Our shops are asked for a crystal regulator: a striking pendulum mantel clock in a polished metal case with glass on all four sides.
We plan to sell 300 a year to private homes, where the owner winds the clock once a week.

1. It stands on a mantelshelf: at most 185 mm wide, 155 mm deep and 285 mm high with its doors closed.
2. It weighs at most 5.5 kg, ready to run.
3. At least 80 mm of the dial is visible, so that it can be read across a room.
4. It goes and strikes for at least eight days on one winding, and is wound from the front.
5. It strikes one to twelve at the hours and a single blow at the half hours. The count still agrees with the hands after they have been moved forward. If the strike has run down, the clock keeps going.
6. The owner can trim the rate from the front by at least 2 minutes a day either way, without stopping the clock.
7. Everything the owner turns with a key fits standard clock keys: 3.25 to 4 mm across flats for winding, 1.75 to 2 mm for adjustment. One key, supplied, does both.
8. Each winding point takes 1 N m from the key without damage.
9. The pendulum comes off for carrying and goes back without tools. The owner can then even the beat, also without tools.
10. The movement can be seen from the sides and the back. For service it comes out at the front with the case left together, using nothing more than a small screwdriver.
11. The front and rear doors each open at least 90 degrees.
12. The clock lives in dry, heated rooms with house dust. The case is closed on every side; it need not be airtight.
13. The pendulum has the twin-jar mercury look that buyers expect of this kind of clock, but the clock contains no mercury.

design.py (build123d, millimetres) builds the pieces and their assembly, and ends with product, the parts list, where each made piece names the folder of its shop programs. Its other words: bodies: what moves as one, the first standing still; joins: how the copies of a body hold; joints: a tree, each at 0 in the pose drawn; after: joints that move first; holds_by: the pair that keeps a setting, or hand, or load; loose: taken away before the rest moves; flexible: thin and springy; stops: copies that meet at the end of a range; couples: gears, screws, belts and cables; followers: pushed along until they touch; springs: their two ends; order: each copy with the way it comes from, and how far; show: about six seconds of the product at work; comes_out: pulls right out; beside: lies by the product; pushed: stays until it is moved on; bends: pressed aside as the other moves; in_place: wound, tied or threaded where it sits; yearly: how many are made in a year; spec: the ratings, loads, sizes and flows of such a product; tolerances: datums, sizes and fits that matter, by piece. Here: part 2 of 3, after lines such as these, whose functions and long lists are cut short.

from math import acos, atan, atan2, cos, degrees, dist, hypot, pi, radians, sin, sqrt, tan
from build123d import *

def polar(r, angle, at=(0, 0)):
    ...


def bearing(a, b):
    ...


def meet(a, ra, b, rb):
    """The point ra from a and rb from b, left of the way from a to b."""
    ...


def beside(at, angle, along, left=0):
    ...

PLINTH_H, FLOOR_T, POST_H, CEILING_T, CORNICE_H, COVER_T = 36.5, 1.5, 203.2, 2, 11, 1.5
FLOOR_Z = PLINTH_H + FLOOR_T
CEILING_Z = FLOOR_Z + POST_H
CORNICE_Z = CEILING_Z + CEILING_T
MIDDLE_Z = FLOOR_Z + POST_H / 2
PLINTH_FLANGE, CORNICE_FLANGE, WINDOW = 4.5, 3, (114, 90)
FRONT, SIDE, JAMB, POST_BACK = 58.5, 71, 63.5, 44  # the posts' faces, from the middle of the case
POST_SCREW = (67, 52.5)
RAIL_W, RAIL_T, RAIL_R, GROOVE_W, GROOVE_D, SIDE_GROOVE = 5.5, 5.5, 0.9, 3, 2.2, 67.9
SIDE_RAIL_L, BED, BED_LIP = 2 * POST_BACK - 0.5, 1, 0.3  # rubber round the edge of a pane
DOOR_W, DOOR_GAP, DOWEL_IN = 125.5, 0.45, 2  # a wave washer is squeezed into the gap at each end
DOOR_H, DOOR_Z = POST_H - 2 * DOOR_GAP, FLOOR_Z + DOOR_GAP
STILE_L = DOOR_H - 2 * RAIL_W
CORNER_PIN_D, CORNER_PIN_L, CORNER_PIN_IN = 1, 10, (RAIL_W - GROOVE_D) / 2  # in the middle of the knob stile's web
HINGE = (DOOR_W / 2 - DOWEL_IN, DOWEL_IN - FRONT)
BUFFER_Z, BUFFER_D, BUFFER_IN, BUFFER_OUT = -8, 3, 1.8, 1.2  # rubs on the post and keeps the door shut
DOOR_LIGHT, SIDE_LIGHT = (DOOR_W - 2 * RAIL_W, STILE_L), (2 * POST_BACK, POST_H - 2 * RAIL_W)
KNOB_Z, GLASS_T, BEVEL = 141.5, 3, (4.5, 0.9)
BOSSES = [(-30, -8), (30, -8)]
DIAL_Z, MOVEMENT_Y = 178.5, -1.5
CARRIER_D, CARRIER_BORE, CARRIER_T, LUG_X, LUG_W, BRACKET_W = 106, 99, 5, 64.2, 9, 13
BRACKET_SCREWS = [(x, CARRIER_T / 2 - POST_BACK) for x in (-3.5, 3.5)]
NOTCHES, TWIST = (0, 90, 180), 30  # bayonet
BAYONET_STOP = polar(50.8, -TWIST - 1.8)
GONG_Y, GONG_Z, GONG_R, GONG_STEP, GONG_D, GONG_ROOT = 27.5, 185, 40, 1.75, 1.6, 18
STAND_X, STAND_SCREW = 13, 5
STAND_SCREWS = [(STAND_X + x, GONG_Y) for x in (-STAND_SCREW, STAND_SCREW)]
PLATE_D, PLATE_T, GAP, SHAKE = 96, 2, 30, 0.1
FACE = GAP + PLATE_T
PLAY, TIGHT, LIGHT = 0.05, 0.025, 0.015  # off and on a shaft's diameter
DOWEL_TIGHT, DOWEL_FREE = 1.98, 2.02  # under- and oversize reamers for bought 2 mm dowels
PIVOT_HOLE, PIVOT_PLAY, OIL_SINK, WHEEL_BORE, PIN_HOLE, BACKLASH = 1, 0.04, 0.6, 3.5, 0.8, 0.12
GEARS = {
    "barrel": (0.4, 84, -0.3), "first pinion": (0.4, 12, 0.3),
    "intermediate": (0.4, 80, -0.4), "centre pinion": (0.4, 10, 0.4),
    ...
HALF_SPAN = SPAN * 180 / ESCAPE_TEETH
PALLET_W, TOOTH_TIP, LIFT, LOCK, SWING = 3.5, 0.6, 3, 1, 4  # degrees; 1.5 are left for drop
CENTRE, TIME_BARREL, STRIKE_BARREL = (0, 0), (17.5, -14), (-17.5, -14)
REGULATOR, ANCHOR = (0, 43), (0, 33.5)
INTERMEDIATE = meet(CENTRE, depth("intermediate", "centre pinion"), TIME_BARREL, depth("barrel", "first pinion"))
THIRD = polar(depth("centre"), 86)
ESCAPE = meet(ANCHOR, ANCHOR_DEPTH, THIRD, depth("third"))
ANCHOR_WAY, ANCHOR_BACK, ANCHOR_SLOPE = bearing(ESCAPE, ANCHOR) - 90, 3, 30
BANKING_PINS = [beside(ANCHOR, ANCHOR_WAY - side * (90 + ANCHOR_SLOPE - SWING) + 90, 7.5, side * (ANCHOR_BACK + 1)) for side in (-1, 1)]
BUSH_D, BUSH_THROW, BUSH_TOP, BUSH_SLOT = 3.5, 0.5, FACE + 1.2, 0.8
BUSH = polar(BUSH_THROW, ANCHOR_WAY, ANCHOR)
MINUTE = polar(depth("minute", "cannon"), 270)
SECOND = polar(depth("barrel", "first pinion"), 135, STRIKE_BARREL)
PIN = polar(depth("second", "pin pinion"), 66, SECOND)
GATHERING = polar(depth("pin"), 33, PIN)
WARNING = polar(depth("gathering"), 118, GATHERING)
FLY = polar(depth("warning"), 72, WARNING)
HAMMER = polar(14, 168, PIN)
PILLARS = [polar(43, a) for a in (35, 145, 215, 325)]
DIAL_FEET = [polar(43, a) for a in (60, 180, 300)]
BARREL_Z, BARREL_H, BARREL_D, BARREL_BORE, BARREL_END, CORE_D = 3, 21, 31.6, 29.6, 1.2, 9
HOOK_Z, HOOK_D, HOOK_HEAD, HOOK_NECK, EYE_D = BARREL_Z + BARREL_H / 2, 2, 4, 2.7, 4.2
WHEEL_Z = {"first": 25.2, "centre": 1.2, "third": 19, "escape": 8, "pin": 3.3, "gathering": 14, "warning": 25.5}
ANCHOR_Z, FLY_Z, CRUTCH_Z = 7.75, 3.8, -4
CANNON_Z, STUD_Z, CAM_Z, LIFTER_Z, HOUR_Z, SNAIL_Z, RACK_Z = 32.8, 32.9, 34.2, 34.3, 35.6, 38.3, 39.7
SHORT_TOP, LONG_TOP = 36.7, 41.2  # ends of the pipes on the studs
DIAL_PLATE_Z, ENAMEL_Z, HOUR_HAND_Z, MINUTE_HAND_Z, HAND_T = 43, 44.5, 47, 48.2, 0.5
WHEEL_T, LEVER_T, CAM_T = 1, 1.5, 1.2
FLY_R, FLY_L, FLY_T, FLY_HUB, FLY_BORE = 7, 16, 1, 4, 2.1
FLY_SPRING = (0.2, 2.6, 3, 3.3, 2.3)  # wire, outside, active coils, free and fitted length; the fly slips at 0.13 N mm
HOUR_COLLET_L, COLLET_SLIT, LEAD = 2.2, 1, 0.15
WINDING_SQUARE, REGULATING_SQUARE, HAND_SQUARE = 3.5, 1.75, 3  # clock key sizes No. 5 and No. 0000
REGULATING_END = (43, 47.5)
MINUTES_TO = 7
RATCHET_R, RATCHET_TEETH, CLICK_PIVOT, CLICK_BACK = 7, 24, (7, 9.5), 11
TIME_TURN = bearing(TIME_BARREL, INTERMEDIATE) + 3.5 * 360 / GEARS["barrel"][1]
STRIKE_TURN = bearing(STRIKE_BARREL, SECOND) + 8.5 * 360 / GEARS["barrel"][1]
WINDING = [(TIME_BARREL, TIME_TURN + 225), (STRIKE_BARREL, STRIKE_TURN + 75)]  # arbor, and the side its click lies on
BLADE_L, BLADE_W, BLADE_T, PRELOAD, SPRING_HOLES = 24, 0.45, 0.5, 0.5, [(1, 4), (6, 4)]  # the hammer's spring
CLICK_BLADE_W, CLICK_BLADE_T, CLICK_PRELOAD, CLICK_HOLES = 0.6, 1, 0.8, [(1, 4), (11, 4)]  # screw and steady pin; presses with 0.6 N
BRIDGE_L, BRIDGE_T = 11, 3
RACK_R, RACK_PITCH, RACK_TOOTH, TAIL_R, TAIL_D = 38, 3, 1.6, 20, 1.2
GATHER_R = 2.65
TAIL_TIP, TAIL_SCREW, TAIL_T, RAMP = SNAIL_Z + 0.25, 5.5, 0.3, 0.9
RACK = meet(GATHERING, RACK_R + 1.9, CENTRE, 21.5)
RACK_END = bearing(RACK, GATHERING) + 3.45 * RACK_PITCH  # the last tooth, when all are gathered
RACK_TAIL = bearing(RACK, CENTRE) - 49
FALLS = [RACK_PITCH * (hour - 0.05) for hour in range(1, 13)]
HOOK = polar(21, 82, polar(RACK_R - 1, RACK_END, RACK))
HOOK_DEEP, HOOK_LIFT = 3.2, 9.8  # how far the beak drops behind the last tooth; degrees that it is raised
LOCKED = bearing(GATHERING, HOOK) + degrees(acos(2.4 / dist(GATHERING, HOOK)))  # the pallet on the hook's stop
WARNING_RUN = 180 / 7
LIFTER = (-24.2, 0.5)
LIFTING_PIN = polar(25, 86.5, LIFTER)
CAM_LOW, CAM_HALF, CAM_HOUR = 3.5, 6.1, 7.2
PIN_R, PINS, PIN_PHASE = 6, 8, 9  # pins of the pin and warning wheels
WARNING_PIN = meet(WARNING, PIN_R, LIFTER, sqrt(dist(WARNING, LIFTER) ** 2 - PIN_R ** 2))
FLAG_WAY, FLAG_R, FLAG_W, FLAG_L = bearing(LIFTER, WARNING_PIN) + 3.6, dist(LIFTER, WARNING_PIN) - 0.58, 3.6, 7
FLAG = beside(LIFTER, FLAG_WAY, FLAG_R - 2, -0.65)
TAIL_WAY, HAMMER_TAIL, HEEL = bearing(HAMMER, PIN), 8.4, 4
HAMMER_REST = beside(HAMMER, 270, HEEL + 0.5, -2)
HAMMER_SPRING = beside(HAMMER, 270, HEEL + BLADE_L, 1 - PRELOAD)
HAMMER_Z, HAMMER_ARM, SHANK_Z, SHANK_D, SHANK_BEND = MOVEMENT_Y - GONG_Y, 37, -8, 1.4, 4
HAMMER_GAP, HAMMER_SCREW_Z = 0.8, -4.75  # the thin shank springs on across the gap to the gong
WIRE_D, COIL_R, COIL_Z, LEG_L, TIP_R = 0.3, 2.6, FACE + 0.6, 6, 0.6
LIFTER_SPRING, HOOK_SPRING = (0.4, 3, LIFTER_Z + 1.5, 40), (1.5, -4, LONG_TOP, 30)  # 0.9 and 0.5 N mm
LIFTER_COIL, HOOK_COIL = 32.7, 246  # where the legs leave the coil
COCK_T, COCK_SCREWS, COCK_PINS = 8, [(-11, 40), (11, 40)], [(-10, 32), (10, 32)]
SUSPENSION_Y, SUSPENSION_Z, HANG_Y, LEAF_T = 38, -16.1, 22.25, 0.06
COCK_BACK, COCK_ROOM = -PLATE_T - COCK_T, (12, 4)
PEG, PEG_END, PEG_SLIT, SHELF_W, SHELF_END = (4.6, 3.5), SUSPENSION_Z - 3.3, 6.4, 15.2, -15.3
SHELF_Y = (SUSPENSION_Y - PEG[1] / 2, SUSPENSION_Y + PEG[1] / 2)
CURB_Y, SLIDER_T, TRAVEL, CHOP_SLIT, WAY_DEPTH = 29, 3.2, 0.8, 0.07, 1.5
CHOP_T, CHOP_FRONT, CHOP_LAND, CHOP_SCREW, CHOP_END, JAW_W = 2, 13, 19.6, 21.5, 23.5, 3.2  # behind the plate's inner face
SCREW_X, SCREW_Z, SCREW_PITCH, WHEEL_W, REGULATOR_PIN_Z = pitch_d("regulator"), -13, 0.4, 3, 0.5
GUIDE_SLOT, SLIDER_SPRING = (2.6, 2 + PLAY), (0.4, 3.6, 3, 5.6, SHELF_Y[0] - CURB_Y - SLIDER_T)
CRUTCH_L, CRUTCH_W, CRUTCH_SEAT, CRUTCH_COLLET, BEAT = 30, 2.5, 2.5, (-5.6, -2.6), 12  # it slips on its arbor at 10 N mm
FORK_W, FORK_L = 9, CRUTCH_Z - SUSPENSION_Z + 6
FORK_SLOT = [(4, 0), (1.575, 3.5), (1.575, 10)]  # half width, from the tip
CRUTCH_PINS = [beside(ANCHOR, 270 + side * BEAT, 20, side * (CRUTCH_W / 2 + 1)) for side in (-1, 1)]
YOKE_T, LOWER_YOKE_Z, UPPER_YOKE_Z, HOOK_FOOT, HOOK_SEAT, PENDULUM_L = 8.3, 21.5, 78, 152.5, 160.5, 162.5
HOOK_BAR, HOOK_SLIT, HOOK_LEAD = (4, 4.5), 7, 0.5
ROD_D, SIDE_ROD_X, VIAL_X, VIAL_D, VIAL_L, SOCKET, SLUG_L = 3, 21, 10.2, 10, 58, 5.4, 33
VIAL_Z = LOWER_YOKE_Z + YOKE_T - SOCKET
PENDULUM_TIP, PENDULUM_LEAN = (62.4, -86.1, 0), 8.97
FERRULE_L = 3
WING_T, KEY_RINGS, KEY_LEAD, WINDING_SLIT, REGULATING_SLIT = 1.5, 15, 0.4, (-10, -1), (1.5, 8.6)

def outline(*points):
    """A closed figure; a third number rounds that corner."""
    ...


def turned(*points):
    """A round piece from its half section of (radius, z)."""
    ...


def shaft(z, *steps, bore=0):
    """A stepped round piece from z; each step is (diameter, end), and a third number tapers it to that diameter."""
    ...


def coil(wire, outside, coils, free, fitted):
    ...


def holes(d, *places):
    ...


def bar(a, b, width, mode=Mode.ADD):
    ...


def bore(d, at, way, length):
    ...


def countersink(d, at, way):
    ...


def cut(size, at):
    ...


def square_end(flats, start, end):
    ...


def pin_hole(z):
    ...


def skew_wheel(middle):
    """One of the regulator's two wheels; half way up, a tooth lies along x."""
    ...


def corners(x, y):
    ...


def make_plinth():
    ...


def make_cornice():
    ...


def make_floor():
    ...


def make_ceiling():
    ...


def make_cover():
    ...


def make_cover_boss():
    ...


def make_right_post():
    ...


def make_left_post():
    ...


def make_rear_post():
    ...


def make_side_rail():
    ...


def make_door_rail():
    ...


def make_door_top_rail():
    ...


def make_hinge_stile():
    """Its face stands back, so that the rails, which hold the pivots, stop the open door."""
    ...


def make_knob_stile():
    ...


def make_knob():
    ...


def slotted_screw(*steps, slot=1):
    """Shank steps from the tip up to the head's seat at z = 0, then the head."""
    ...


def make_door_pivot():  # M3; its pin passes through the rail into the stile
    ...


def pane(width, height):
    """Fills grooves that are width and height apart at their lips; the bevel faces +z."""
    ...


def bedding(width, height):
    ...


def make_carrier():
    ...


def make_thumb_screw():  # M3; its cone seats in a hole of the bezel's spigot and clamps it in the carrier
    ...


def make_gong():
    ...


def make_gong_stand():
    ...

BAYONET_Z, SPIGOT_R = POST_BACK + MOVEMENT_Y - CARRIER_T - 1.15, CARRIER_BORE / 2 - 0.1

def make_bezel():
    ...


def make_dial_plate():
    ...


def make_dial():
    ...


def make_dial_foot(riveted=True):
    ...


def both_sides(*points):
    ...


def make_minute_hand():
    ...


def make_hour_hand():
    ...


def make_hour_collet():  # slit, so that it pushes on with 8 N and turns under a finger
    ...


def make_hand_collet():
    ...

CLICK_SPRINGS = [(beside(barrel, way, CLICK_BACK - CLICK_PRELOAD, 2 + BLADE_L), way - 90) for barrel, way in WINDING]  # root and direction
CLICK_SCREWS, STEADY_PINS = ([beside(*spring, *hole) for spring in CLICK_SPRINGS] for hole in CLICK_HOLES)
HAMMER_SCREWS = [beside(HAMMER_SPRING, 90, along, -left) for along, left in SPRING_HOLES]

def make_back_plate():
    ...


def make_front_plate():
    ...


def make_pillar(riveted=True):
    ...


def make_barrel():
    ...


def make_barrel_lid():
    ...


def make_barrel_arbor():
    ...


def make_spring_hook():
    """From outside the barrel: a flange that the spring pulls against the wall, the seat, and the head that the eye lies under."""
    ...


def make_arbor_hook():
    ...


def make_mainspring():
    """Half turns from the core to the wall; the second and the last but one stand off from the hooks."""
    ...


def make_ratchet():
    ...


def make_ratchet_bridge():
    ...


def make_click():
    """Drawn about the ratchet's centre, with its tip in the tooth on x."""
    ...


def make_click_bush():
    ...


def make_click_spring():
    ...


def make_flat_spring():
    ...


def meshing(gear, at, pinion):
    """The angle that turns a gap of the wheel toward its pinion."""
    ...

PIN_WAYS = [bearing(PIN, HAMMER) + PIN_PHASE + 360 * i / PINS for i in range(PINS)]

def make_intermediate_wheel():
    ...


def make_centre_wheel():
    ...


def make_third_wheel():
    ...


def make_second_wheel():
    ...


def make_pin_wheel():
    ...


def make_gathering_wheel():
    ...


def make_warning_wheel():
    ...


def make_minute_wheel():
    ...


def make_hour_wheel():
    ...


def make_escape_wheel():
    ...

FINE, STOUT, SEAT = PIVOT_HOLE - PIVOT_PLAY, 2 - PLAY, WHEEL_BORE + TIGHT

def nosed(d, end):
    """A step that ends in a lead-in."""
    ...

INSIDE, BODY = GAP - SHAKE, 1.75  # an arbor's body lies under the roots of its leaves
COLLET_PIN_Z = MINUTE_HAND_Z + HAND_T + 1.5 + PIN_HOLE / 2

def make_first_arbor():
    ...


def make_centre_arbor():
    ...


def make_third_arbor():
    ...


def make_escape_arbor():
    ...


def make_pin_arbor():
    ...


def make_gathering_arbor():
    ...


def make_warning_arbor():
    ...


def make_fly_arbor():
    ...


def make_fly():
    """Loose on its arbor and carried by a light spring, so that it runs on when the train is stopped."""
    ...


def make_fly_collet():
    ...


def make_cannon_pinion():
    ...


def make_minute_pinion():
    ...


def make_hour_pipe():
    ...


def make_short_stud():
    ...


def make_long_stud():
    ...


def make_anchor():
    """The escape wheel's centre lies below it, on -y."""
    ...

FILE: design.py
def make_anchor_arbor():
    seat = CRUTCH_SEAT + TIGHT
    return shaft(-8.2, (FINE - 2 * LEAD, LEAD - 8.2, FINE), (FINE, -5.9), (seat - 2 * LEAD, CRUTCH_COLLET[0], seat), (seat, CRUTCH_COLLET[1]), (2.9, ANCHOR_Z - 0.1),
                 (3 + LIGHT, ANCHOR_Z + LEVER_T), (4, ANCHOR_Z + LEVER_T + 1), (2, INSIDE), *nosed(FINE, FACE))

def make_anchor_bush():
    """Friction-tight in the front plate; turned by its slot, it sets the pallets 0.2 deeper or shallower."""
    with BuildPart() as bush:
        add(shaft(GAP, (BUSH_D - LEAD, GAP + 0.4, BUSH_D + LIGHT), (BUSH_D + LIGHT, FACE), (6, BUSH_TOP)))
        bore(PIVOT_HOLE, (-BUSH_THROW, 0, GAP), (0, 0, 1), 4)
        cut((8, 1.5, 2 * BUSH_SLOT), (0, 0, BUSH_TOP))
    return bush.part


def bent_tab(at, way, width, length):
    """A tab of 1 mm sheet that leaves the plane at this point and is bent down through a right angle."""
    with BuildPart() as tab:
        with BuildSketch(Plane(at, x_dir=polar(1, way), z_dir=polar(1, way - 90))):
            add(outline((-0.1, 0), (1, 0, 1), (1, -length), (2, -length), (2, 1, 2), (-0.1, 1)))
        extrude(amount=width / 2, both=True)
    return tab.part


def fork_slot():
    return outline(*both_sides(*FORK_SLOT))


def make_crutch():
    with BuildPart() as crutch:
        with BuildSketch():
            add(outline(*both_sides((CRUTCH_W / 2, 0), (CRUTCH_W / 2, 7 - CRUTCH_L, 2), (FORK_W / 2, 3 - CRUTCH_L, 1), (FORK_W / 2, -CRUTCH_L))))
            Circle(2.8)
            holes(CRUTCH_SEAT + 1.1, CENTRE)
            bar((0, 1), (0, 3), COLLET_SLIT, Mode.SUBTRACT)
        extrude(amount=1)
        add(bent_tab((0, -CRUTCH_L), 270, FORK_W, FORK_L))
        with BuildSketch(Plane.XZ.offset(CRUTCH_L)), Locations((0, -FORK_L)):
            add(fork_slot())
        extrude(amount=3, mode=Mode.SUBTRACT)
    return crutch.part


def make_crutch_collet():
    """Slit: pushed past the anchor's banking, the crutch slips and sets the beat."""
    with BuildPart() as collet:
        add(shaft(CRUTCH_COLLET[0], (CRUTCH_SEAT + 1, CRUTCH_COLLET[1]), bore=CRUTCH_SEAT))
        cut((COLLET_SLIT, 4, 12), (0, 2, CRUTCH_Z))
    return collet.part


def make_back_cock():
    """Drawn about the movement's centre; a shelf on its back carries the regulator's screw, and a slit peg the suspension spring."""
    floor, low = COCK_BACK + WAY_DEPTH, CURB_Y - TRAVEL
    with BuildPart() as cock:
        with BuildSketch(Plane.XY.offset(-PLATE_T)):
            add(outline(*both_sides((4.5, 25.5, 3), (13.8, 29.5, 3), (13.8, 43.3, 3), (7, 46.5, 3))))
            holes(2.2, *COCK_SCREWS)
            holes(DOWEL_FREE, *COCK_PINS)
            holes(2.5, REGULATOR)
        extrude(amount=-COCK_T)
        cut((COCK_ROOM[0], 30, 2 * COCK_ROOM[1]), (0, SUSPENSION_Y, -PLATE_T))  # room for the crutch
        cut((30, SHELF_Y[0] - low, 2 * WAY_DEPTH), (0, (SHELF_Y[0] + low) / 2, COCK_BACK))  # the slider's way
        for width, end in ((SHELF_W, SHELF_END), (PEG[0], PEG_END)):
            with BuildSketch(Plane.XY.offset(end)), Locations((0, SUSPENSION_Y)):
                Rectangle(width, PEG[1])
            extrude(amount=COCK_BACK - end)
        cut((1.5, 4, 2 * PEG_SLIT), (0, SUSPENSION_Y, PEG_END))
        bore(PIN_HOLE, (-3, SUSPENSION_Y, SUSPENSION_Z), (1, 0, 0), 6)
        for x, d in ((SCREW_X, 2.5), (-SCREW_X, DOWEL_TIGHT)):
            bore(d, (x, SHELF_Y[0], SCREW_Z), (0, 1, 0), PEG[1])
        bore(PIVOT_HOLE, (*ANCHOR, floor), (0, 0, 1), 3)
        countersink(PIVOT_HOLE + 2 * OIL_SINK, (*ANCHOR, floor), (0, 0, 1))
    return cock.part


def make_suspension_spring():
    low = HANG_Y - SUSPENSION_Y
    with BuildPart() as spring:
        for y in (0, low + 0.25):
            with Locations((0, y)):
                Box(1.4, 3.5, 6)
        with Locations((0, low / 2, -2), (0, low / 2, 2)):
            Box(LEAF_T, -low, 1.5)
        with Locations((0, low)):
            Cylinder(0.5, 5, rotation=(0, 90, 0))
        bore(PIN_HOLE, (-1, 0, 0), (1, 0, 0), 2)
    return spring.part


def make_regulator_arbor():
    """Drawn out backward when its pin is pulled. Clockwise lowers the chops, and the clock gains."""
    body = 2.5 - PLAY
    with BuildPart() as piece:
        add(shaft(SCREW_Z + WHEEL_W / 2, (4, COCK_BACK - PLAY), (body, REGULATING_END[1] - 0.6), (body, REGULATING_END[1], REGULATING_SQUARE - 0.5)))
        add(skew_wheel(SCREW_Z))
        square_end(REGULATING_SQUARE, *REGULATING_END)
        pin_hole(REGULATOR_PIN_Z)
    return piece.part


def make_regulator_screw():  # M2
    top = CURB_Y + SLIDER_T + TRAVEL
    with BuildPart() as screw:
        add(shaft(CURB_Y - 1.5, (1.4, CURB_Y - 1.2, 2), (2, top - 1.2), (1.45, top), (2.5 - PLAY, SHELF_Y[1]), (4, REGULATOR[1] - WHEEL_W / 2)))
        add(skew_wheel(REGULATOR[1]))
    return screw.part


def make_slider():
    """Seen from above, with y running back from the plate; its long arm is the fixed chop."""
    front, back, side, notch = 0.2 - COCK_BACK - WAY_DEPTH, -SHELF_END, SHELF_W / 2, CHOP_FRONT - 1.3
    with BuildPart() as slider:
        with BuildSketch():
            add(outline((-side, front, 1), (side, front, 1), (side, back, 1), (JAW_W, back, 1.2), (JAW_W, CHOP_END), (CHOP_SLIT / 2, CHOP_END),
                        (CHOP_SLIT / 2, notch, 1.2), (-3, notch, 1.2), (-3, back), (-side, back, 1)))
            holes(2, (SCREW_X, -SCREW_Z))  # M2
            with Locations((-SCREW_X, -SCREW_Z)):  # the guide pin only keeps it from turning, and so cannot jam it
                SlotOverall(*GUIDE_SLOT, mode=Mode.SUBTRACT)
        extrude(amount=SLIDER_T)
        bore(1.6, (0, CHOP_SCREW, SLIDER_T / 2), (1, 0, 0), JAW_W)  # M1.6
    return slider.part


def make_chop():
    """Screwed to the slider by its land, it leaves a slit that just passes the suspension's leaves."""
    with BuildPart() as chop:
        with Locations((CHOP_SLIT / 2, CHOP_FRONT, 0)):
            Box(CHOP_T, CHOP_END - CHOP_FRONT, SLIDER_T, align=(Align.MAX, Align.MIN, Align.MIN))
        cut((CHOP_SLIT, 2 * (CHOP_LAND - CHOP_FRONT), 2 * SLIDER_T), (0, CHOP_FRONT, 0))
        bore(1.7, (1, CHOP_SCREW, SLIDER_T / 2), (-1, 0, 0), 4)
    return chop.part


# ---------------------------------------------------------------- strike work, drawn about the movement's centre

def make_rack():
    """Drawn with all teeth gathered."""
    top = RACK_END - 16 * RACK_PITCH
    rim = [polar(r, RACK_END - RACK_PITCH * i - a, RACK) for i in range(16) for r, a in ((RACK_R - RACK_TOOTH, 0), (RACK_R, 0), (RACK_R, 0.3))]
    screw = polar(TAIL_SCREW, RACK_TAIL, RACK)
    with BuildPart() as rack:
        with BuildSketch():
            add(outline(polar(RACK_R - 4.5, RACK_END, RACK), *rim[1:], polar(RACK_R - RACK_TOOTH, top, RACK), polar(RACK_R - 4.5, top, RACK), RACK))
            holes(2 * (RACK_R - 4.5), RACK)
            bar(RACK, polar(RACK_R - 4, RACK_TAIL, RACK), 3)
            for place, r in ((RACK, 3), (screw, 1.9)):
                with Locations(place):
                    Circle(r)
            holes(3, RACK)
            holes(TAIL_D + 0.1, polar(TAIL_R, RACK_TAIL, RACK))
            holes(1.6, screw)  # M1.6
        extrude(amount=LEVER_T)
    return rack.part


def make_rack_pin():
    """Slides in the rack: if the strike has run down, the snail's ramp lifts it against the tail spring, and the clock goes on."""
    return shaft(TAIL_TIP, (TAIL_D - 0.4, TAIL_TIP + 0.2, TAIL_D), (TAIL_D, LONG_TOP), (2.6, LONG_TOP + TAIL_T))


def make_tail_spring():
    tip = (TAIL_R - TAIL_SCREW, 0)
    with BuildPart() as spring:
        with BuildSketch():
            bar(CENTRE, tip, 1.2)
            Circle(1.8)
            with Locations(tip):
                Circle(1.2)
            holes(1.7, CENTRE)
        extrude(amount=TAIL_T)
    return spring.part


def snail_steps():
    """The radius of each hour's step, and the angles between them."""
    steps = [polar(TAIL_R, RACK_TAIL + fall, RACK) for fall in FALLS]
    ways = [bearing(CENTRE, p) + 30 * i for i, p in enumerate(steps)]
    return [hypot(*p) - TAIL_D / 2 for p in steps], [(a + b) / 2 for a, b in zip([ways[-1] - 360, *ways], [*ways, ways[0] + 360])]


def snail_ramp():
    radii, edges = snail_steps()
    return polar(radii[-1] + 0.3, edges[0]), polar(radii[0] + 2, edges[0])


def make_snail():
    """Twelve steps, drawn as it stands at one o'clock; the wall between twelve and one is bevelled to a ramp."""
    radii, edges = snail_steps()
    with BuildPart() as snail:
        with BuildSketch():
            with BuildLine():
                for i, r in enumerate(radii):
                    CenterArc(CENTRE, r, edges[i], edges[i + 1] - edges[i])
                    Line(polar(r, edges[i + 1]), polar(radii[(i + 1) % 12], edges[i + 1]))
            make_face()
            holes(5.5, CENTRE)
        extrude(amount=WHEEL_T)
        with BuildSketch(Plane.XY.offset(WHEEL_T)):
            bar(*snail_ramp(), 2 * RAMP + 0.06)
        extrude(amount=-RAMP, taper=45, mode=Mode.SUBTRACT)
    return snail.part


def make_rack_hook():
    """Drawn fully dropped: the beak carries the rack, and the nib above it stops the gathering pallet."""
    def beak(r, left=0):
        return beside(RACK, RACK_END, r, left)

    def nib(r, left=0):
        return beside(GATHERING, LOCKED, r, left)

    def shank(r, out):  # its inner edge lies on the lifting pin
        return beside(HOOK, bearing(HOOK, LIFTING_PIN) + HOOK_LIFT, r, -out)

    with BuildPart() as hook:
        with BuildSketch():
            add(outline(beak(RACK_R - HOOK_DEEP), beak(RACK_R - HOOK_DEEP, 0.15), (*beak(RACK_R + 3, 3.6), 2), (*shank(16.5, 4), 5), shank(0, 2.9),
                        shank(0, 1), shank(14.3, 1), nib(3), nib(1.95), nib(1.95, 0.7), (*nib(3.9, 1.8), 0.5), beak(RACK_R - 0.05, -3.5), beak(RACK_R)))
            with Locations(HOOK):
                Circle(3)
            holes(3, HOOK)
        extrude(amount=LEVER_T)
    return hook.part


def make_gathering_pallet():
    with BuildPart() as pallet:
        with BuildSketch():
            Circle(1.5)
            add(outline(CENTRE, polar(1.5, -35), polar(GATHER_R, -4), (GATHER_R, 0)))
            holes(2, CENTRE)
        extrude(amount=LEVER_T)
    return pallet.part

def make_lever_pipe():
    return shaft(STUD_Z, (4.5, RACK_Z), (3 + TIGHT, LONG_TOP), bore=2)


def make_lifter_pipe():
    return shaft(STUD_Z, (4.5, LIFTER_Z), (3 + TIGHT, SHORT_TOP), bore=2)


def lever_spring(pitch, turns, top, preload):
    """One tip stands in the front plate, the other lies on the lever's edge; both legs leave the coil on x."""
    side, high = (1 if turns > 0 else -1), COIL_Z + pitch * abs(turns)
    with BuildPart() as spring:
        for z, leg, end in ((COIL_Z, -side * LEG_L, GAP + 0.2), (high, side * LEG_L, top)):
            with BuildLine() as path:
                FilletPolyline((COIL_R, -leg / 30, z), (COIL_R, leg, z), (COIL_R, leg, end), radius=TIP_R)
            with BuildSketch(Plane((COIL_R, leg, end))):
                Circle(WIRE_D / 2 - 0.005)
            sweep(path=path.line)
        with BuildLine() as path:
            Helix(pitch, high - COIL_Z, COIL_R, (0, 0, COIL_Z), lefthand=turns < 0)
        with BuildSketch(Plane(path.line @ 0, z_dir=path.line % 0)):
            Circle(WIRE_D / 2)
        sweep(path=path.line, is_frenet=True)
    return spring.part


def make_lifter_spring():
    return lever_spring(*LIFTER_SPRING)


def make_hook_spring():
    return lever_spring(*HOOK_SPRING)


def make_lifting_lever():
    """Drawn fully raised: its nose is on the cam, its pin holds the hook up and its flag holds the warning pin."""
    with BuildPart() as lever:
        with BuildSketch():
            add(outline((0, CAM_HOUR), (-1.7, CAM_HOUR + 4.2, 1.5), beside(LIFTER, 110, 1.5), beside(LIFTER, 290, 1.5), (-3.6, CAM_HOUR + 1.2, 1), (-0.4, CAM_HOUR)))
            bar(LIFTER, LIFTING_PIN, 2.6)
            add(outline(*[beside(FLAG, FLAG_WAY, *p) for p in ((0, -FLAG_W / 2), (0, FLAG_W / 2), (-0.5, FLAG_W / 2), (-0.5, 5), (-2.4, 5), (-1.8, -FLAG_W / 2))]))
            for place, r in ((LIFTER, 3), (LIFTING_PIN, 2)):
                with Locations(place):
                    Circle(r)
            holes(3, LIFTER)
            holes(DOWEL_TIGHT, LIFTING_PIN)
        extrude(amount=1)
        add(bent_tab(FLAG, FLAG_WAY, FLAG_W, FLAG_L))
    return lever.part


def make_lifting_cam():
    """Drawn as it stands on the hour; the lower lobe lets off the half hour."""
    nose = dist(LIFTER, (0, CAM_HOUR))
    with BuildPart() as cam:
        with BuildSketch():
            with BuildLine():
                for r, turn in ((CAM_HOUR, 0), (CAM_HALF, 180)):
                    edge = bearing(CENTRE, meet(LIFTER, nose, CENTRE, r)) + turn
                    CenterArc(CENTRE, r, edge - 12, 12)
                    ThreePointArc(polar(r, edge - 12), polar((r + CAM_LOW) / 2, turn + 38), polar(CAM_LOW, turn - 5))
                    CenterArc(CENTRE, CAM_LOW, turn - 108, 103)
                    Line(polar(r, edge), polar(CAM_LOW, turn + 72))
            make_face()
            holes(4.5, CENTRE)
        extrude(amount=CAM_T)
    return cam.part


def make_hammer_arbor():
    return shaft(-7, (STOUT, -2.5), (2.5 - PLAY, SHAKE), (3 + TIGHT, SHAKE + LEVER_T), (4, 2.6), (2.5, INSIDE), (STOUT, FACE))


def make_hammer_tail():
    """The pins lift the long arm; the heel below lies between the spring and the rest pin."""
    with BuildPart() as tail:
        with BuildSketch():
            Circle(2.8)
            add(outline(beside(CENTRE, TAIL_WAY, 0, 0), beside(CENTRE, TAIL_WAY, HAMMER_TAIL, 0), beside(CENTRE, TAIL_WAY, HAMMER_TAIL - 0.1, 0.5),
                        beside(CENTRE, TAIL_WAY, 0, 2.6)))
            add(outline((-1, 0), (-1, -HEEL - 1.2, 0.5), (0.3, -HEEL - 1.2), (1.2, -HEEL, 0.8), (0.4, -2.4), (0.4, 0)))
            holes(3, CENTRE)
        extrude(amount=LEVER_T)
    return tail.part


def make_hammer_collet():
    """Slips onto the arbor; its set screw fixes the hammer's gap to the gong."""
    with BuildPart() as collet:
        add(shaft(-12, (6, -2.5), bore=SHANK_D + 0.1))
        bore(2, (0, 0, -2.5), (0, 0, -1), 5)
        bore(1.6, (0, 0, HAMMER_SCREW_Z), (0, -1, 0), 3)  # M1.6
    return collet.part


def make_hammer_shank():
    with BuildPart() as shank:
        with BuildLine() as path:
            FilletPolyline((0, 0, SHANK_Z), (0, 0, HAMMER_Z), (HAMMER_ARM + 3, 0, HAMMER_Z), radius=SHANK_BEND)
        with BuildSketch(Plane.XY.offset(SHANK_Z)):
            Circle(SHANK_D / 2)
        sweep(path=path.line)
    return shank.part


HEAD_FACE = GONG_Z + GONG_D / 2 - DIAL_Z - HAMMER[1] + HAMMER_GAP


def make_hammer_head():
    with BuildPart() as head:
        add(turned((0, HEAD_FACE + 3), (2.05, HEAD_FACE + 3), (2.05, HEAD_FACE + 1), (3, HEAD_FACE + 1), (3, 3, 1), (0, 3)))
        bore(SHANK_D + 0.1, (-3, 0, 0), (1, 0, 0), 6)
    return head.part


def make_hammer_leather():
    return shaft(HEAD_FACE, (4, HEAD_FACE + 3))


# ---------------------------------------------------------------- pendulum and key

def make_pendulum_rod():  # M3 from the tip
    return turned((0, 0), (0.15, 0), (ROD_D / 2, 2.6), (ROD_D / 2, HOOK_FOOT), (STOUT / 2, HOOK_FOOT), (STOUT / 2, HOOK_FOOT + 2.8), (0, HOOK_FOOT + 2.8))


def make_pendulum_hook():
    height, seat = PENDULUM_L - HOOK_FOOT, HOOK_SEAT - HOOK_FOOT
    with BuildPart() as hook:
        Box(*HOOK_BAR, height, align=(Align.CENTER, Align.CENTER, Align.MIN))
        cut((1.5, 5, 2 * HOOK_SLIT), (0, 0, height))
        mouth = hook.faces().sort_by(Axis.Y)[-1].edges().filter_by(lambda edge: abs(edge.center().X) < 1 and edge.center().Z > 1)
        chamfer(mouth, HOOK_LEAD)  # leads the suspension in
        with BuildSketch(Plane.YZ):  # takes the suspension's cross pin
            bar((0, seat), (3, seat - 3), 1.1)
        extrude(amount=2, both=True, mode=Mode.SUBTRACT)
        bore(2, (0, 0, 0), (0, 0, 1), 4)
    return hook.part


def yoke():
    half = both_sides((0, 3.4, 9), (VIAL_X, 8.6, 7.5), (18, 3, 6), (24, 3, 2))
    half = [*half[4:], *half[:4]]
    with BuildPart() as piece:
        with BuildSketch():
            add(outline(*half, *[(x, -y, r) for x, y, r in reversed(half)]))
            holes(2.1, (-SIDE_ROD_X, 0), (SIDE_ROD_X, 0))
            holes(ROD_D + 0.1, CENTRE)
        extrude(amount=YOKE_T)
        for x in (-VIAL_X, VIAL_X):
            bore(VIAL_D + 0.3, (x, 0, YOKE_T), (0, 0, -1), SOCKET)
    return piece.part


def make_lower_yoke():
    return yoke()


def make_upper_yoke():
    with BuildPart() as piece:
        add(yoke())
        bore(1.6, (0, 0, YOKE_T / 2), (0, -1, 0), 6)  # M1.6
    return piece.part


def make_side_rod():  # M2 at both ends
    low, high = LOWER_YOKE_Z + YOKE_T, UPPER_YOKE_Z
    return shaft(low - YOKE_T - 3, (2, low + FERRULE_L), (ROD_D, high - FERRULE_L), (2, high + YOKE_T + 3))


def make_ferrule():
    return turned((1.05, -FERRULE_L), (1.7, -FERRULE_L), (1.7, -1.6, 1), (2.3, -0.8), (2.3, 0), (1.05, 0))


def make_finial():  # M2
    return turned((1, 0), (3, 0), (3, 1.8, 0.4), (1.3, 2.5, 0.5), (3.8, 3.9, 1.5), (3.8, 6.3, 1.2), (1.3, 7.2, 0.5), (2, 8.6, 1.2), (1.3, 10.2, 1.2), (0, 10.2), (0, 5), (1, 5))


def baluster(hole):
    return turned((hole / 2, 0), (3.3, 0), (3.3, 1.4, 0.4), (2.1, 2.1, 0.5), (5.2, 3.6, 2.4), (5.2, 7.6, 2.4), (2.5, 9, 0.5), (2.5, 10.8, 0.5),
                  (3.9, 11.4, 0.3), (2.4, 13.4, 3), (2, 15), (hole / 2, 15))


def make_rating_nut():  # M3
    return baluster(ROD_D)


def make_collar():
    return baluster(ROD_D + 0.1)


def make_vial():
    return turned((0, 0), (VIAL_D / 2, 0, 1.5), (VIAL_D / 2, VIAL_L), (VIAL_D / 2 - 0.8, VIAL_L), (VIAL_D / 2 - 0.8, 1, 0.5), (0, 1))


def make_slug():
    return turned((0, 1), (3.7, 1), (4.1, 1.5), (4.1, 1 + SLUG_L, 1.5), (0, 1 + SLUG_L))


def make_key_wing():
    with BuildPart() as wing:
        with BuildSketch():
            add(outline(*both_sides((4.6, -10, 1), (4.6, -6.4, 3), (8.5, -3.4, 4), (12, -5), (12, 2.4), (7, 2.4))))
            with Locations((0, 1)):
                Circle(7.6)
            with Locations((-KEY_RINGS, 0), (KEY_RINGS, 0)):
                Circle(6.5)
            holes(8, (-KEY_RINGS, 0), (KEY_RINGS, 0))
            holes(6, (0, -3.4))
        extrude(amount=WING_T / 2, both=True)
    return wing.part


def key_pipe(profile, rings, radius, flats, mouth, slit):
    """A pipe with turned rings and a square socket; its slit end straddles the wing."""
    with BuildPart() as pipe:
        add(turned(*profile))
        for z in rings:
            with Locations((0, 0, z)):
                Torus(radius + 0.2, 0.5, mode=Mode.SUBTRACT)
        with Locations((0, 0, mouth)):
            Box(flats + 0.1, flats + 0.1, 3 * flats, mode=Mode.SUBTRACT)
            Cylinder(flats / 2 + 0.05, 5 * flats, mode=Mode.SUBTRACT)
        countersink(flats + 0.1 + 2 * KEY_LEAD, (0, 0, mouth), (0, 0, -mouth))
        cut((10, WING_T + 0.1, abs(slit[1] - slit[0])), (0, 0, sum(slit) / 2))
    return pipe.part


def make_winding_pipe():
    return key_pipe([(0, -29), (3.5, -29, 0.4), (3.5, -7, 0.5), (1.7, -6.3, 0.5), (2.6, -4.6, 2), (2.6, -1, 2.3), (0, -1)], (-17.8, -16.4, -15), 3.5, WINDING_SQUARE, -29, WINDING_SLIT)


def make_regulating_pipe():
    return key_pipe([(0, 1.5), (2, 1.5, 0.8), (2, 11.6), (1.7, 12), (1.7, 20.5), (0, 20.5)], (9.4, 10.8), 2, REGULATING_SQUARE, 20.5, REGULATING_SLIT)


# ---------------------------------------------------------------- bought parts

def pan_screw(d, length):  # ISO 7045
    head, height = {2: (4, 1.6), 3: (5.6, 2.4)}[d]
    return turned((0, -length), (0.38 * d, -length), (d / 2, 0.12 * d - length), (d / 2, 0), (head / 2, 0), (head / 2, 0.45 * height), (0.3 * head, height), (0, height))


def dowel(d, length):  # ISO 2338
    return turned((0, 0), (0.4 * d, 0), (d / 2, 0.1 * d), (d / 2, length - 0.1 * d), (0.4 * d, length), (0, length))


def make_door_dowel():  # ISO 8750, drawn uncompressed; it grips in a drilled hole
    free, end = CORNER_PIN_D + 0.05, CORNER_PIN_D - 0.05
    return shaft(-CORNER_PIN_L / 2, (end, 0.3 - CORNER_PIN_L / 2, free), (free, CORNER_PIN_L / 2 - 0.3), (free, CORNER_PIN_L / 2, end), bore=0.65)


def washer(hole, d, thickness):
    return shaft(0, (d, thickness), bore=hole)


def make_taper_pin():  # 1 in 50, driven in until it is tight
    return turned((0, -2.8), (0.372, -2.8), (0.428, 2.8), (0, 2.8))


def cheese_screw(length):  # ISO 1207 M1.6
    return slotted_screw(-length, (1.6, 0), (3, 1.1), slot=0.4)


def make_door_buffer():
    r = BUFFER_D / 2 + 0.05
    return turned((0, -BUFFER_IN), (r, -BUFFER_IN), (r, BUFFER_OUT, r - 0.1), (0, BUFFER_OUT))


# ---------------------------------------------------------------- assembly

MOVEMENT = Pos(0, MOVEMENT_Y, DIAL_Z) * Rot(90, 0, 0)
PENDULUM = Pos(PENDULUM_TIP) * Rot(-PENDULUM_LEAN, 0, 0)
KEY = Pos(-6.5, -73.92, 18.4) * Rot(-16, 0, 0) * Rot(0, 56, 0)
FLIP, ACROSS = Rot(0, 180, 0), Rot(90, 0, 0)


def at(place, z=0, turn=0):
    return MOVEMENT * Pos(*place, z) * Rot(0, 0, turn)


def swung(pivot, z, turn):
    return at(pivot, z, turn) * Pos(-pivot[0], -pivot[1])


def world(place, z=0):
    return list(at(place, z).position)


if __name__ == "__main__":
    halves = [Rot(0, 0, 0), Rot(0, 0, 180)]
    doors = [half * Pos(0, -FRONT, DOOR_Z + DOOR_H / 2) for half in halves]
    flanks = [half * Rot(0, 0, 90) * Pos(0, -SIDE_GROOVE - RAIL_T / 2, MIDDLE_Z) for half in halves]
    glazing = Pos(0, (RAIL_T + GROOVE_W) / 2 - BED_LIP) * ACROSS
    upright = [half * Pos(side * POST_SCREW[0], -POST_SCREW[1], MIDDLE_Z) * Rot(0, 90 - 90 * side, 0) for half in halves for side in (1, -1)]
    arbors = [at(TIME_BARREL, 0, TIME_TURN), at(STRIKE_BARREL, 0, STRIKE_TURN)]
    barrels = [place * Pos(0, 0, BARREL_Z) for place in arbors]
    clicks = [at(barrel, FACE + SHAKE, way) for barrel, way in WINDING]
    upward = Rot(-90, 0, 0)
    slider = at((0, CURB_Y)) * upward
    tail_way = RACK_TAIL + FALLS[0]
    tail_spring = at(polar(TAIL_SCREW, tail_way, RACK), LONG_TOP, tail_way)
    head = at(polar(HAMMER_ARM, 0, HAMMER), HAMMER_Z) * upward
    upper_yoke = PENDULUM * Pos(0, 0, UPPER_YOKE_Z + YOKE_T)
    pair = (-1, 1)
    taper_pin, short_dowel, long_dowel, m2x3 = make_taper_pin(), dowel(2, 4), dowel(2, 12), pan_screw(2, 3)

    assembly = Compound(children=[
        Pos() * make_plinth(),  # Plinth-1
        Pos(0, 0, PLINTH_H) * make_floor(),  # Floor-1
        upright[0] * make_right_post(),  # Right post-1
        upright[1] * make_left_post(),  # Left post-1
        *[place * make_rear_post() for place in upright[2:]],  # Rear post
        *[Pos(*p, PLINTH_H - PLINTH_FLANGE) * FLIP * pan_screw(3, 12) for p in corners(*POST_SCREW)],  # Post screw
        *[Pos(*p, CORNICE_Z + CORNICE_FLANGE) * pan_screw(3, 12) for p in corners(*POST_SCREW)],  # Post screw
        *[flank * Pos(0, 0, s * POST_H / 2) * Rot(0, 90 * s, 0) * make_side_rail() for flank in flanks for s in pair],  # Side rail
        *[flank * glazing * pane(*SIDE_LIGHT) for flank in flanks],  # Side pane
        *[flank * glazing * bedding(*SIDE_LIGHT) for flank in flanks],  # Side bedding
        Pos(0, 0, CEILING_Z) * make_ceiling(),  # Ceiling-1
        Pos(0, 0, CORNICE_Z) * make_cornice(),  # Cornice-1
        Pos(0, 0, CORNICE_Z + CORNICE_H) * make_cover(),  # Cover-1
        *[Pos(*p, CORNICE_Z) * make_cover_boss() for p in BOSSES],  # Cover boss
        *[Pos(*p, CEILING_Z) * FLIP * pan_screw(3, 6) for p in BOSSES],  # Case screw
        *[Pos(*p, CORNICE_Z) * pan_screw(3, 6) for p in (*BRACKET_SCREWS, *STAND_SCREWS)],  # Case screw
        at(CENTRE, POST_BACK + MOVEMENT_Y - CARRIER_T) * make_carrier(),  # Carrier-1
        at(BAYONET_STOP, POST_BACK + MOVEMENT_Y - CARRIER_T - 2) * dowel(1, 4),  # Stop pin-1
        *[at((s * LUG_X, 0), POST_BACK + MOVEMENT_Y - CARRIER_T) * FLIP * pan_screw(2, 10) for s in pair],  # Long screw
        Pos(0, CARRIER_T / 2 - POST_BACK, DIAL_Z - CARRIER_D / 2) * FLIP * make_thumb_screw(),  # Thumb screw-1
        Pos(STAND_X, GONG_Y, CEILING_Z) * ACROSS * make_gong_stand(),  # Gong stand-1
        Pos(0, GONG_Y, GONG_Z) * make_gong(),  # Gong-1

        *[door * Pos(0, 0, -DOOR_H / 2) * Rot(0, -90, 0) * make_door_rail() for door in doors],  # Door rail
        *[door * Pos(0, 0, DOOR_H / 2) * Rot(0, 90, 0) * make_door_top_rail() for door in doors],  # Door top rail
        *[door * Pos(DOOR_W / 2, 0, 0) * FLIP * make_hinge_stile() for door in doors],  # Hinge stile
        *[door * Pos(-DOOR_W / 2, 0, 0) * make_knob_stile() for door in doors],  # Knob stile
        *[door * glazing * pane(*DOOR_LIGHT) for door in doors],  # Door pane
        *[door * glazing * bedding(*DOOR_LIGHT) for door in doors],  # Door bedding
        *[half * Pos(-HINGE[0], -FRONT, KNOB_Z) * ACROSS * make_knob() for half in halves],  # Knob
        *[door * Pos(-DOOR_W / 2, RAIL_T / 2, BUFFER_Z) * Rot(0, -90, 0) * make_door_buffer() for door in doors],  # Door buffer
        *[door * Pos(CORNER_PIN_IN - DOOR_W / 2, RAIL_T / 2, s * STILE_L / 2) * make_door_dowel() for door in doors for s in pair],  # Door dowel
        *[half * Pos(*HINGE, CORNICE_Z - 12.3) * long_dowel for half in halves],  # Hinge pin
        *[half * Pos(*HINGE, PLINTH_H - PLINTH_FLANGE) * FLIP * make_door_pivot() for half in halves],  # Door pivot
        *[half * Pos(*HINGE, z) * washer(2.2, 5, DOOR_GAP) for z in (DOOR_Z + DOOR_H, FLOOR_Z) for half in halves],  # Wave washer

        at(CENTRE, GAP) * make_front_plate(),  # Front plate-1
        at(CENTRE, -PLATE_T) * make_back_plate(),  # Back plate-1
        *[at(p) * make_pillar() for p in PILLARS],  # Pillar
        *[at(p, -PLATE_T - PIN_HOLE / 2, 180) * ACROSS * taper_pin for p in PILLARS],  # Taper pin
        *[place * make_barrel() for place in barrels],  # Barrel
        *[place * make_barrel_lid() for place in barrels],  # Barrel lid
        *[place * make_barrel_arbor() for place in arbors],  # Barrel arbor
        *[place * Pos(0, 0, HOOK_Z) * make_mainspring() for place in arbors],  # Mainspring
        *[place * Pos(0, BARREL_BORE / 2, HOOK_Z) * ACROSS * make_spring_hook() for place in arbors],  # Spring hook
        *[place * Pos(0, CORE_D / 2, HOOK_Z) * upward * make_arbor_hook() for place in arbors],  # Arbor hook

        *[place * Pos(0, 0, FACE + SHAKE) * make_ratchet() for place in arbors],  # Ratchet
        *[at(barrel, FACE, way - 90) * make_ratchet_bridge() for barrel, way in WINDING],  # Ratchet bridge
        *[at(polar(BRIDGE_L, way - 90, barrel), FACE + BRIDGE_T) * pan_screw(2, 5) for barrel, way in WINDING],  # Bridge screw
        *[place * make_click() for place in clicks],  # Click
        *[place * Pos(*CLICK_PIVOT) * make_click_bush() for place in clicks],  # Click bush
        *[place * Pos(*CLICK_PIVOT, LEVER_T + SHAKE) * pan_screw(2, 4) for place in clicks],  # Click screw
        *[at(root, FACE, way) * make_click_spring() for root, way in CLICK_SPRINGS],  # Click spring
        *[at(p, GAP) * short_dowel for p in STEADY_PINS],  # Steady pin
        at(HAMMER_SPRING, BLADE_T, 90) * Rot(180, 0, 0) * make_flat_spring(),  # Flat spring-1
        *[at(p, FACE + CLICK_BLADE_T) * m2x3 for p in CLICK_SCREWS],  # Spring screw
        *[at(p, BLADE_T) * m2x3 for p in HAMMER_SCREWS],  # Spring screw

        at(INTERMEDIATE, 0, bearing(INTERMEDIATE, TIME_BARREL)) * make_first_arbor(),  # First arbor-1
        at(INTERMEDIATE, WHEEL_Z["first"], meshing("intermediate", INTERMEDIATE, CENTRE)) * make_intermediate_wheel(),  # Intermediate wheel-1
        at(CENTRE, 0, bearing(CENTRE, INTERMEDIATE) + 36) * make_centre_arbor(),  # Centre arbor-1
        at(CENTRE, WHEEL_Z["centre"], meshing("centre", CENTRE, THIRD)) * make_centre_wheel(),  # Centre wheel-1
        at(THIRD, 0, bearing(THIRD, CENTRE)) * make_third_arbor(),  # Third arbor-1
        at(THIRD, WHEEL_Z["third"], meshing("third", THIRD, ESCAPE)) * make_third_wheel(),  # Third wheel-1
        at(ESCAPE, 0, bearing(ESCAPE, THIRD)) * make_escape_arbor(),  # Escape arbor-1
        at(ESCAPE, WHEEL_Z["escape"], ANCHOR_WAY + 90 + HALF_SPAN + PALLET_W / 6 + 0.05) * make_escape_wheel(),  # Escape wheel-1
        at(ANCHOR) * make_anchor_arbor(),  # Anchor arbor-1
        at(ANCHOR, ANCHOR_Z, ANCHOR_WAY) * make_anchor(),  # Anchor-1
        at(ANCHOR, CRUTCH_Z) * make_crutch(),  # Crutch-1
        at(ANCHOR) * make_crutch_collet(),  # Crutch collet-1
        at(BUSH, 0, ANCHOR_WAY) * make_anchor_bush(),  # Anchor bush-1
        *[at(p, -PLATE_T) * long_dowel for p in BANKING_PINS],  # Banking pin
        *[at(p, -4) * short_dowel for p in (*CRUTCH_PINS, *COCK_PINS)],  # Short dowel
        at(HAMMER_REST, -PLATE_T) * short_dowel,  # Short dowel-5
        MOVEMENT * make_back_cock(),  # Back cock-1
        *[at(p, COCK_BACK) * FLIP * pan_screw(2, 10) for p in COCK_SCREWS],  # Long screw
        at((0, SUSPENSION_Y), SUSPENSION_Z) * make_suspension_spring(),  # Suspension spring-1
        at((0.8, SUSPENSION_Y), SUSPENSION_Z, 90) * ACROSS * taper_pin,  # Taper pin-5
        at(REGULATOR) * make_regulator_arbor(),  # Regulator arbor-1
        at((SCREW_X, 0), SCREW_Z) * upward * Rot(0, 0, 180 / GEARS["regulator"][1]) * make_regulator_screw(),  # Regulator screw-1
        at((-SCREW_X, SHELF_Y[1] - 12), SCREW_Z) * upward * long_dowel,  # Guide pin-1
        slider * make_slider(),  # Slider-1
        slider * make_chop(),  # Chop-1
        slider * Pos(CHOP_SLIT / 2 - CHOP_T, CHOP_SCREW, SLIDER_T / 2) * Rot(0, -90, 0) * cheese_screw(5),  # Chop screw-1
        slider * Pos(SCREW_X, -SCREW_Z, SLIDER_T) * coil(*SLIDER_SPRING),  # Slider spring-1

        at(SECOND, 0, bearing(SECOND, STRIKE_BARREL)) * make_first_arbor(),  # First arbor-2
        at(SECOND, WHEEL_Z["first"], meshing("second", SECOND, PIN)) * make_second_wheel(),  # Second wheel-1
        at(PIN, 0, bearing(PIN, SECOND)) * make_pin_arbor(),  # Pin arbor-1
        at(PIN, WHEEL_Z["pin"], meshing("pin", PIN, GATHERING)) * make_pin_wheel(),  # Pin wheel-1
        *[at(polar(PIN_R, way, PIN), WHEEL_Z["pin"] + WHEEL_T - 4) * dowel(1, 4) for way in PIN_WAYS],  # Wheel pin
        at(GATHERING, 0, bearing(GATHERING, PIN)) * make_gathering_arbor(),  # Gathering arbor-1
        at(GATHERING, WHEEL_Z["gathering"], meshing("gathering", GATHERING, WARNING)) * make_gathering_wheel(),  # Gathering wheel-1
        at(GATHERING, RACK_Z, LOCKED + WARNING_RUN) * make_gathering_pallet(),  # Gathering pallet-1
        at(WARNING, 0, bearing(WARNING, GATHERING)) * make_warning_arbor(),  # Warning arbor-1
        at(WARNING, WHEEL_Z["warning"], meshing("warning", WARNING, FLY)) * make_warning_wheel(),  # Warning wheel-1
        at(WARNING_PIN, WHEEL_Z["warning"]) * dowel(1, 4),  # Wheel pin-9
        at(FLY, 0, bearing(FLY, WARNING)) * make_fly_arbor(),  # Fly arbor-1
        at(FLY, FLY_Z + FLY_L / 2) * make_fly(),  # Fly-1
        at(FLY, FLY_Z - FLY_SPRING[-1]) * coil(*FLY_SPRING),  # Fly spring-1
        at(FLY, FLY_Z - FLY_SPRING[-1]) * make_fly_collet(),  # Fly collet-1
        at(HAMMER) * make_hammer_arbor(),  # Hammer arbor-1
        at(HAMMER, SHAKE) * make_hammer_tail(),  # Hammer tail-1
        at(HAMMER) * make_hammer_collet(),  # Hammer collet-1
        at(HAMMER) * make_hammer_shank(),  # Hammer shank-1
        head * make_hammer_head(),  # Hammer head-1
        head * make_hammer_leather(),  # Hammer leather-1

        *[at(p) * make_short_stud() for p in (MINUTE, LIFTER)],  # Short stud
        *[at(p) * make_long_stud() for p in (RACK, HOOK)],  # Long stud
        *[at(p, SHORT_TOP + 0.5) * ACROSS * taper_pin for p in (MINUTE, LIFTER)],  # Taper pin
        *[at(p, LONG_TOP + 0.5, 180) * ACROSS * taper_pin for p in (RACK, HOOK)],  # Taper pin
        at(CENTRE, CANNON_Z - 0.5) * washer(2.2, 5, 0.5),  # Hand washer-1
        at(CENTRE, 0, 270 + MINUTES_TO) * make_cannon_pinion(),  # Cannon pinion-1
        at(CENTRE, CAM_Z, MINUTES_TO) * make_lifting_cam(),  # Lifting cam-1
        at(MINUTE, 0, 90) * make_minute_pinion(),  # Minute pinion-1
        at(MINUTE, STUD_Z, meshing("minute", MINUTE, CENTRE) - MINUTES_TO / 3) * make_minute_wheel(),  # Minute wheel-1
        MOVEMENT * make_hour_pipe(),  # Hour pipe-1
        at(CENTRE, HOUR_Z, meshing("hour", CENTRE, MINUTE)) * make_hour_wheel(),  # Hour wheel-1
        at(CENTRE, SNAIL_Z, MINUTES_TO / 12) * make_snail(),  # Snail-1
        at(CENTRE, LIFTER_Z) * make_lifting_lever(),  # Lifting lever-1
        at(LIFTER) * make_lifter_pipe(),  # Lifter pipe-1
        swung(RACK, RACK_Z, FALLS[0]) * make_rack(),  # Rack-1
        at(polar(TAIL_R, tail_way, RACK)) * make_rack_pin(),  # Rack pin-1
        tail_spring * make_tail_spring(),  # Tail spring-1
        tail_spring * Pos(0, 0, TAIL_T) * cheese_screw(2),  # Tail screw-1
        swung(HOOK, RACK_Z, -HOOK_LIFT) * make_rack_hook(),  # Rack hook-1
        at(LIFTING_PIN, LONG_TOP - 8) * dowel(2, 8),  # Dowel-1
        *[at(p) * make_lever_pipe() for p in (RACK, HOOK)],  # Lever pipe
        at(LIFTER, 0, LIFTER_COIL) * make_lifter_spring(),  # Lifter spring-1
        at(HOOK, 0, HOOK_COIL) * make_hook_spring(),  # Hook spring-1

        at(CENTRE, DIAL_PLATE_Z) * make_dial_plate(),  # Dial plate-1
        *[at(p, 0, bearing(CENTRE, p)) * make_dial_foot() for p in DIAL_FEET],  # Dial foot
        *[at(p, GAP - PIN_HOLE / 2, bearing(CENTRE, p)) * ACROSS * taper_pin for p in DIAL_FEET],  # Taper pin
        MOVEMENT * make_bezel(),  # Bezel-1
        *[at(polar(47.3, way - TWIST), BAYONET_Z, way - TWIST) * Rot(0, 90, 0) * short_dowel for way in NOTCHES],  # Short dowel
        at(CENTRE, ENAMEL_Z) * make_dial(),  # Dial-1
        at(CENTRE, HOUR_HAND_Z) * make_hour_collet(),  # Hour collet-1
        at(CENTRE, HOUR_HAND_Z, MINUTES_TO / 12 - 30) * make_hour_hand(),  # Hour hand-1
        at(CENTRE, MINUTE_HAND_Z, MINUTES_TO) * make_minute_hand(),  # Minute hand-1
        at(CENTRE, MINUTE_HAND_Z + HAND_T) * make_hand_collet(),  # Hand collet-1
        at(CENTRE, COLLET_PIN_Z, bearing(CENTRE, INTERMEDIATE) + 36) * ACROSS * taper_pin,  # Taper pin-13
        at(REGULATOR, REGULATOR_PIN_Z, 180) * ACROSS * taper_pin,  # Taper pin-14

        PENDULUM * make_pendulum_rod(),  # Pendulum rod-1
        PENDULUM * Pos(0, 0, HOOK_FOOT) * make_pendulum_hook(),  # Pendulum hook-1
        PENDULUM * Pos(0, 0, LOWER_YOKE_Z) * make_lower_yoke(),  # Lower yoke-1
        upper_yoke * FLIP * make_upper_yoke(),  # Upper yoke-1
        *[PENDULUM * Pos(s * SIDE_ROD_X, 0, 0) * make_side_rod() for s in pair],  # Side rod
        *[PENDULUM * Pos(s * SIDE_ROD_X, 0, UPPER_YOKE_Z) * make_ferrule() for s in pair],  # Ferrule
        *[PENDULUM * Pos(s * SIDE_ROD_X, 0, LOWER_YOKE_Z + YOKE_T) * FLIP * make_ferrule() for s in pair],  # Ferrule
        *[PENDULUM * Pos(s * SIDE_ROD_X, 0, LOWER_YOKE_Z) * FLIP * make_finial() for s in pair],  # Finial
        *[upper_yoke * Pos(s * SIDE_ROD_X, 0, 0) * make_finial() for s in pair],  # Finial
        *[PENDULUM * Pos(s * VIAL_X, 0, VIAL_Z) * make_vial() for s in pair],  # Vial
        *[PENDULUM * Pos(s * VIAL_X, 0, VIAL_Z) * make_slug() for s in pair],  # Slug
        upper_yoke * make_collar(),  # Collar-1
        PENDULUM * Pos(0, 0, LOWER_YOKE_Z) * FLIP * make_rating_nut(),  # Rating nut-1
        upper_yoke * Pos(0, -ROD_D / 2 - 4, -YOKE_T / 2) * ACROSS * Rot(0, 0, 50) * cheese_screw(4),  # Set screw-1
        at(polar(STOUT / 2 + 4, 270, HAMMER), HAMMER_SCREW_Z) * ACROSS * cheese_screw(4),  # Set screw-2
        KEY * ACROSS * make_key_wing(),  # Key wing-1
        KEY * make_winding_pipe(),  # Winding pipe-1
        KEY * make_regulating_pipe(),  # Regulating pipe-1
    ])
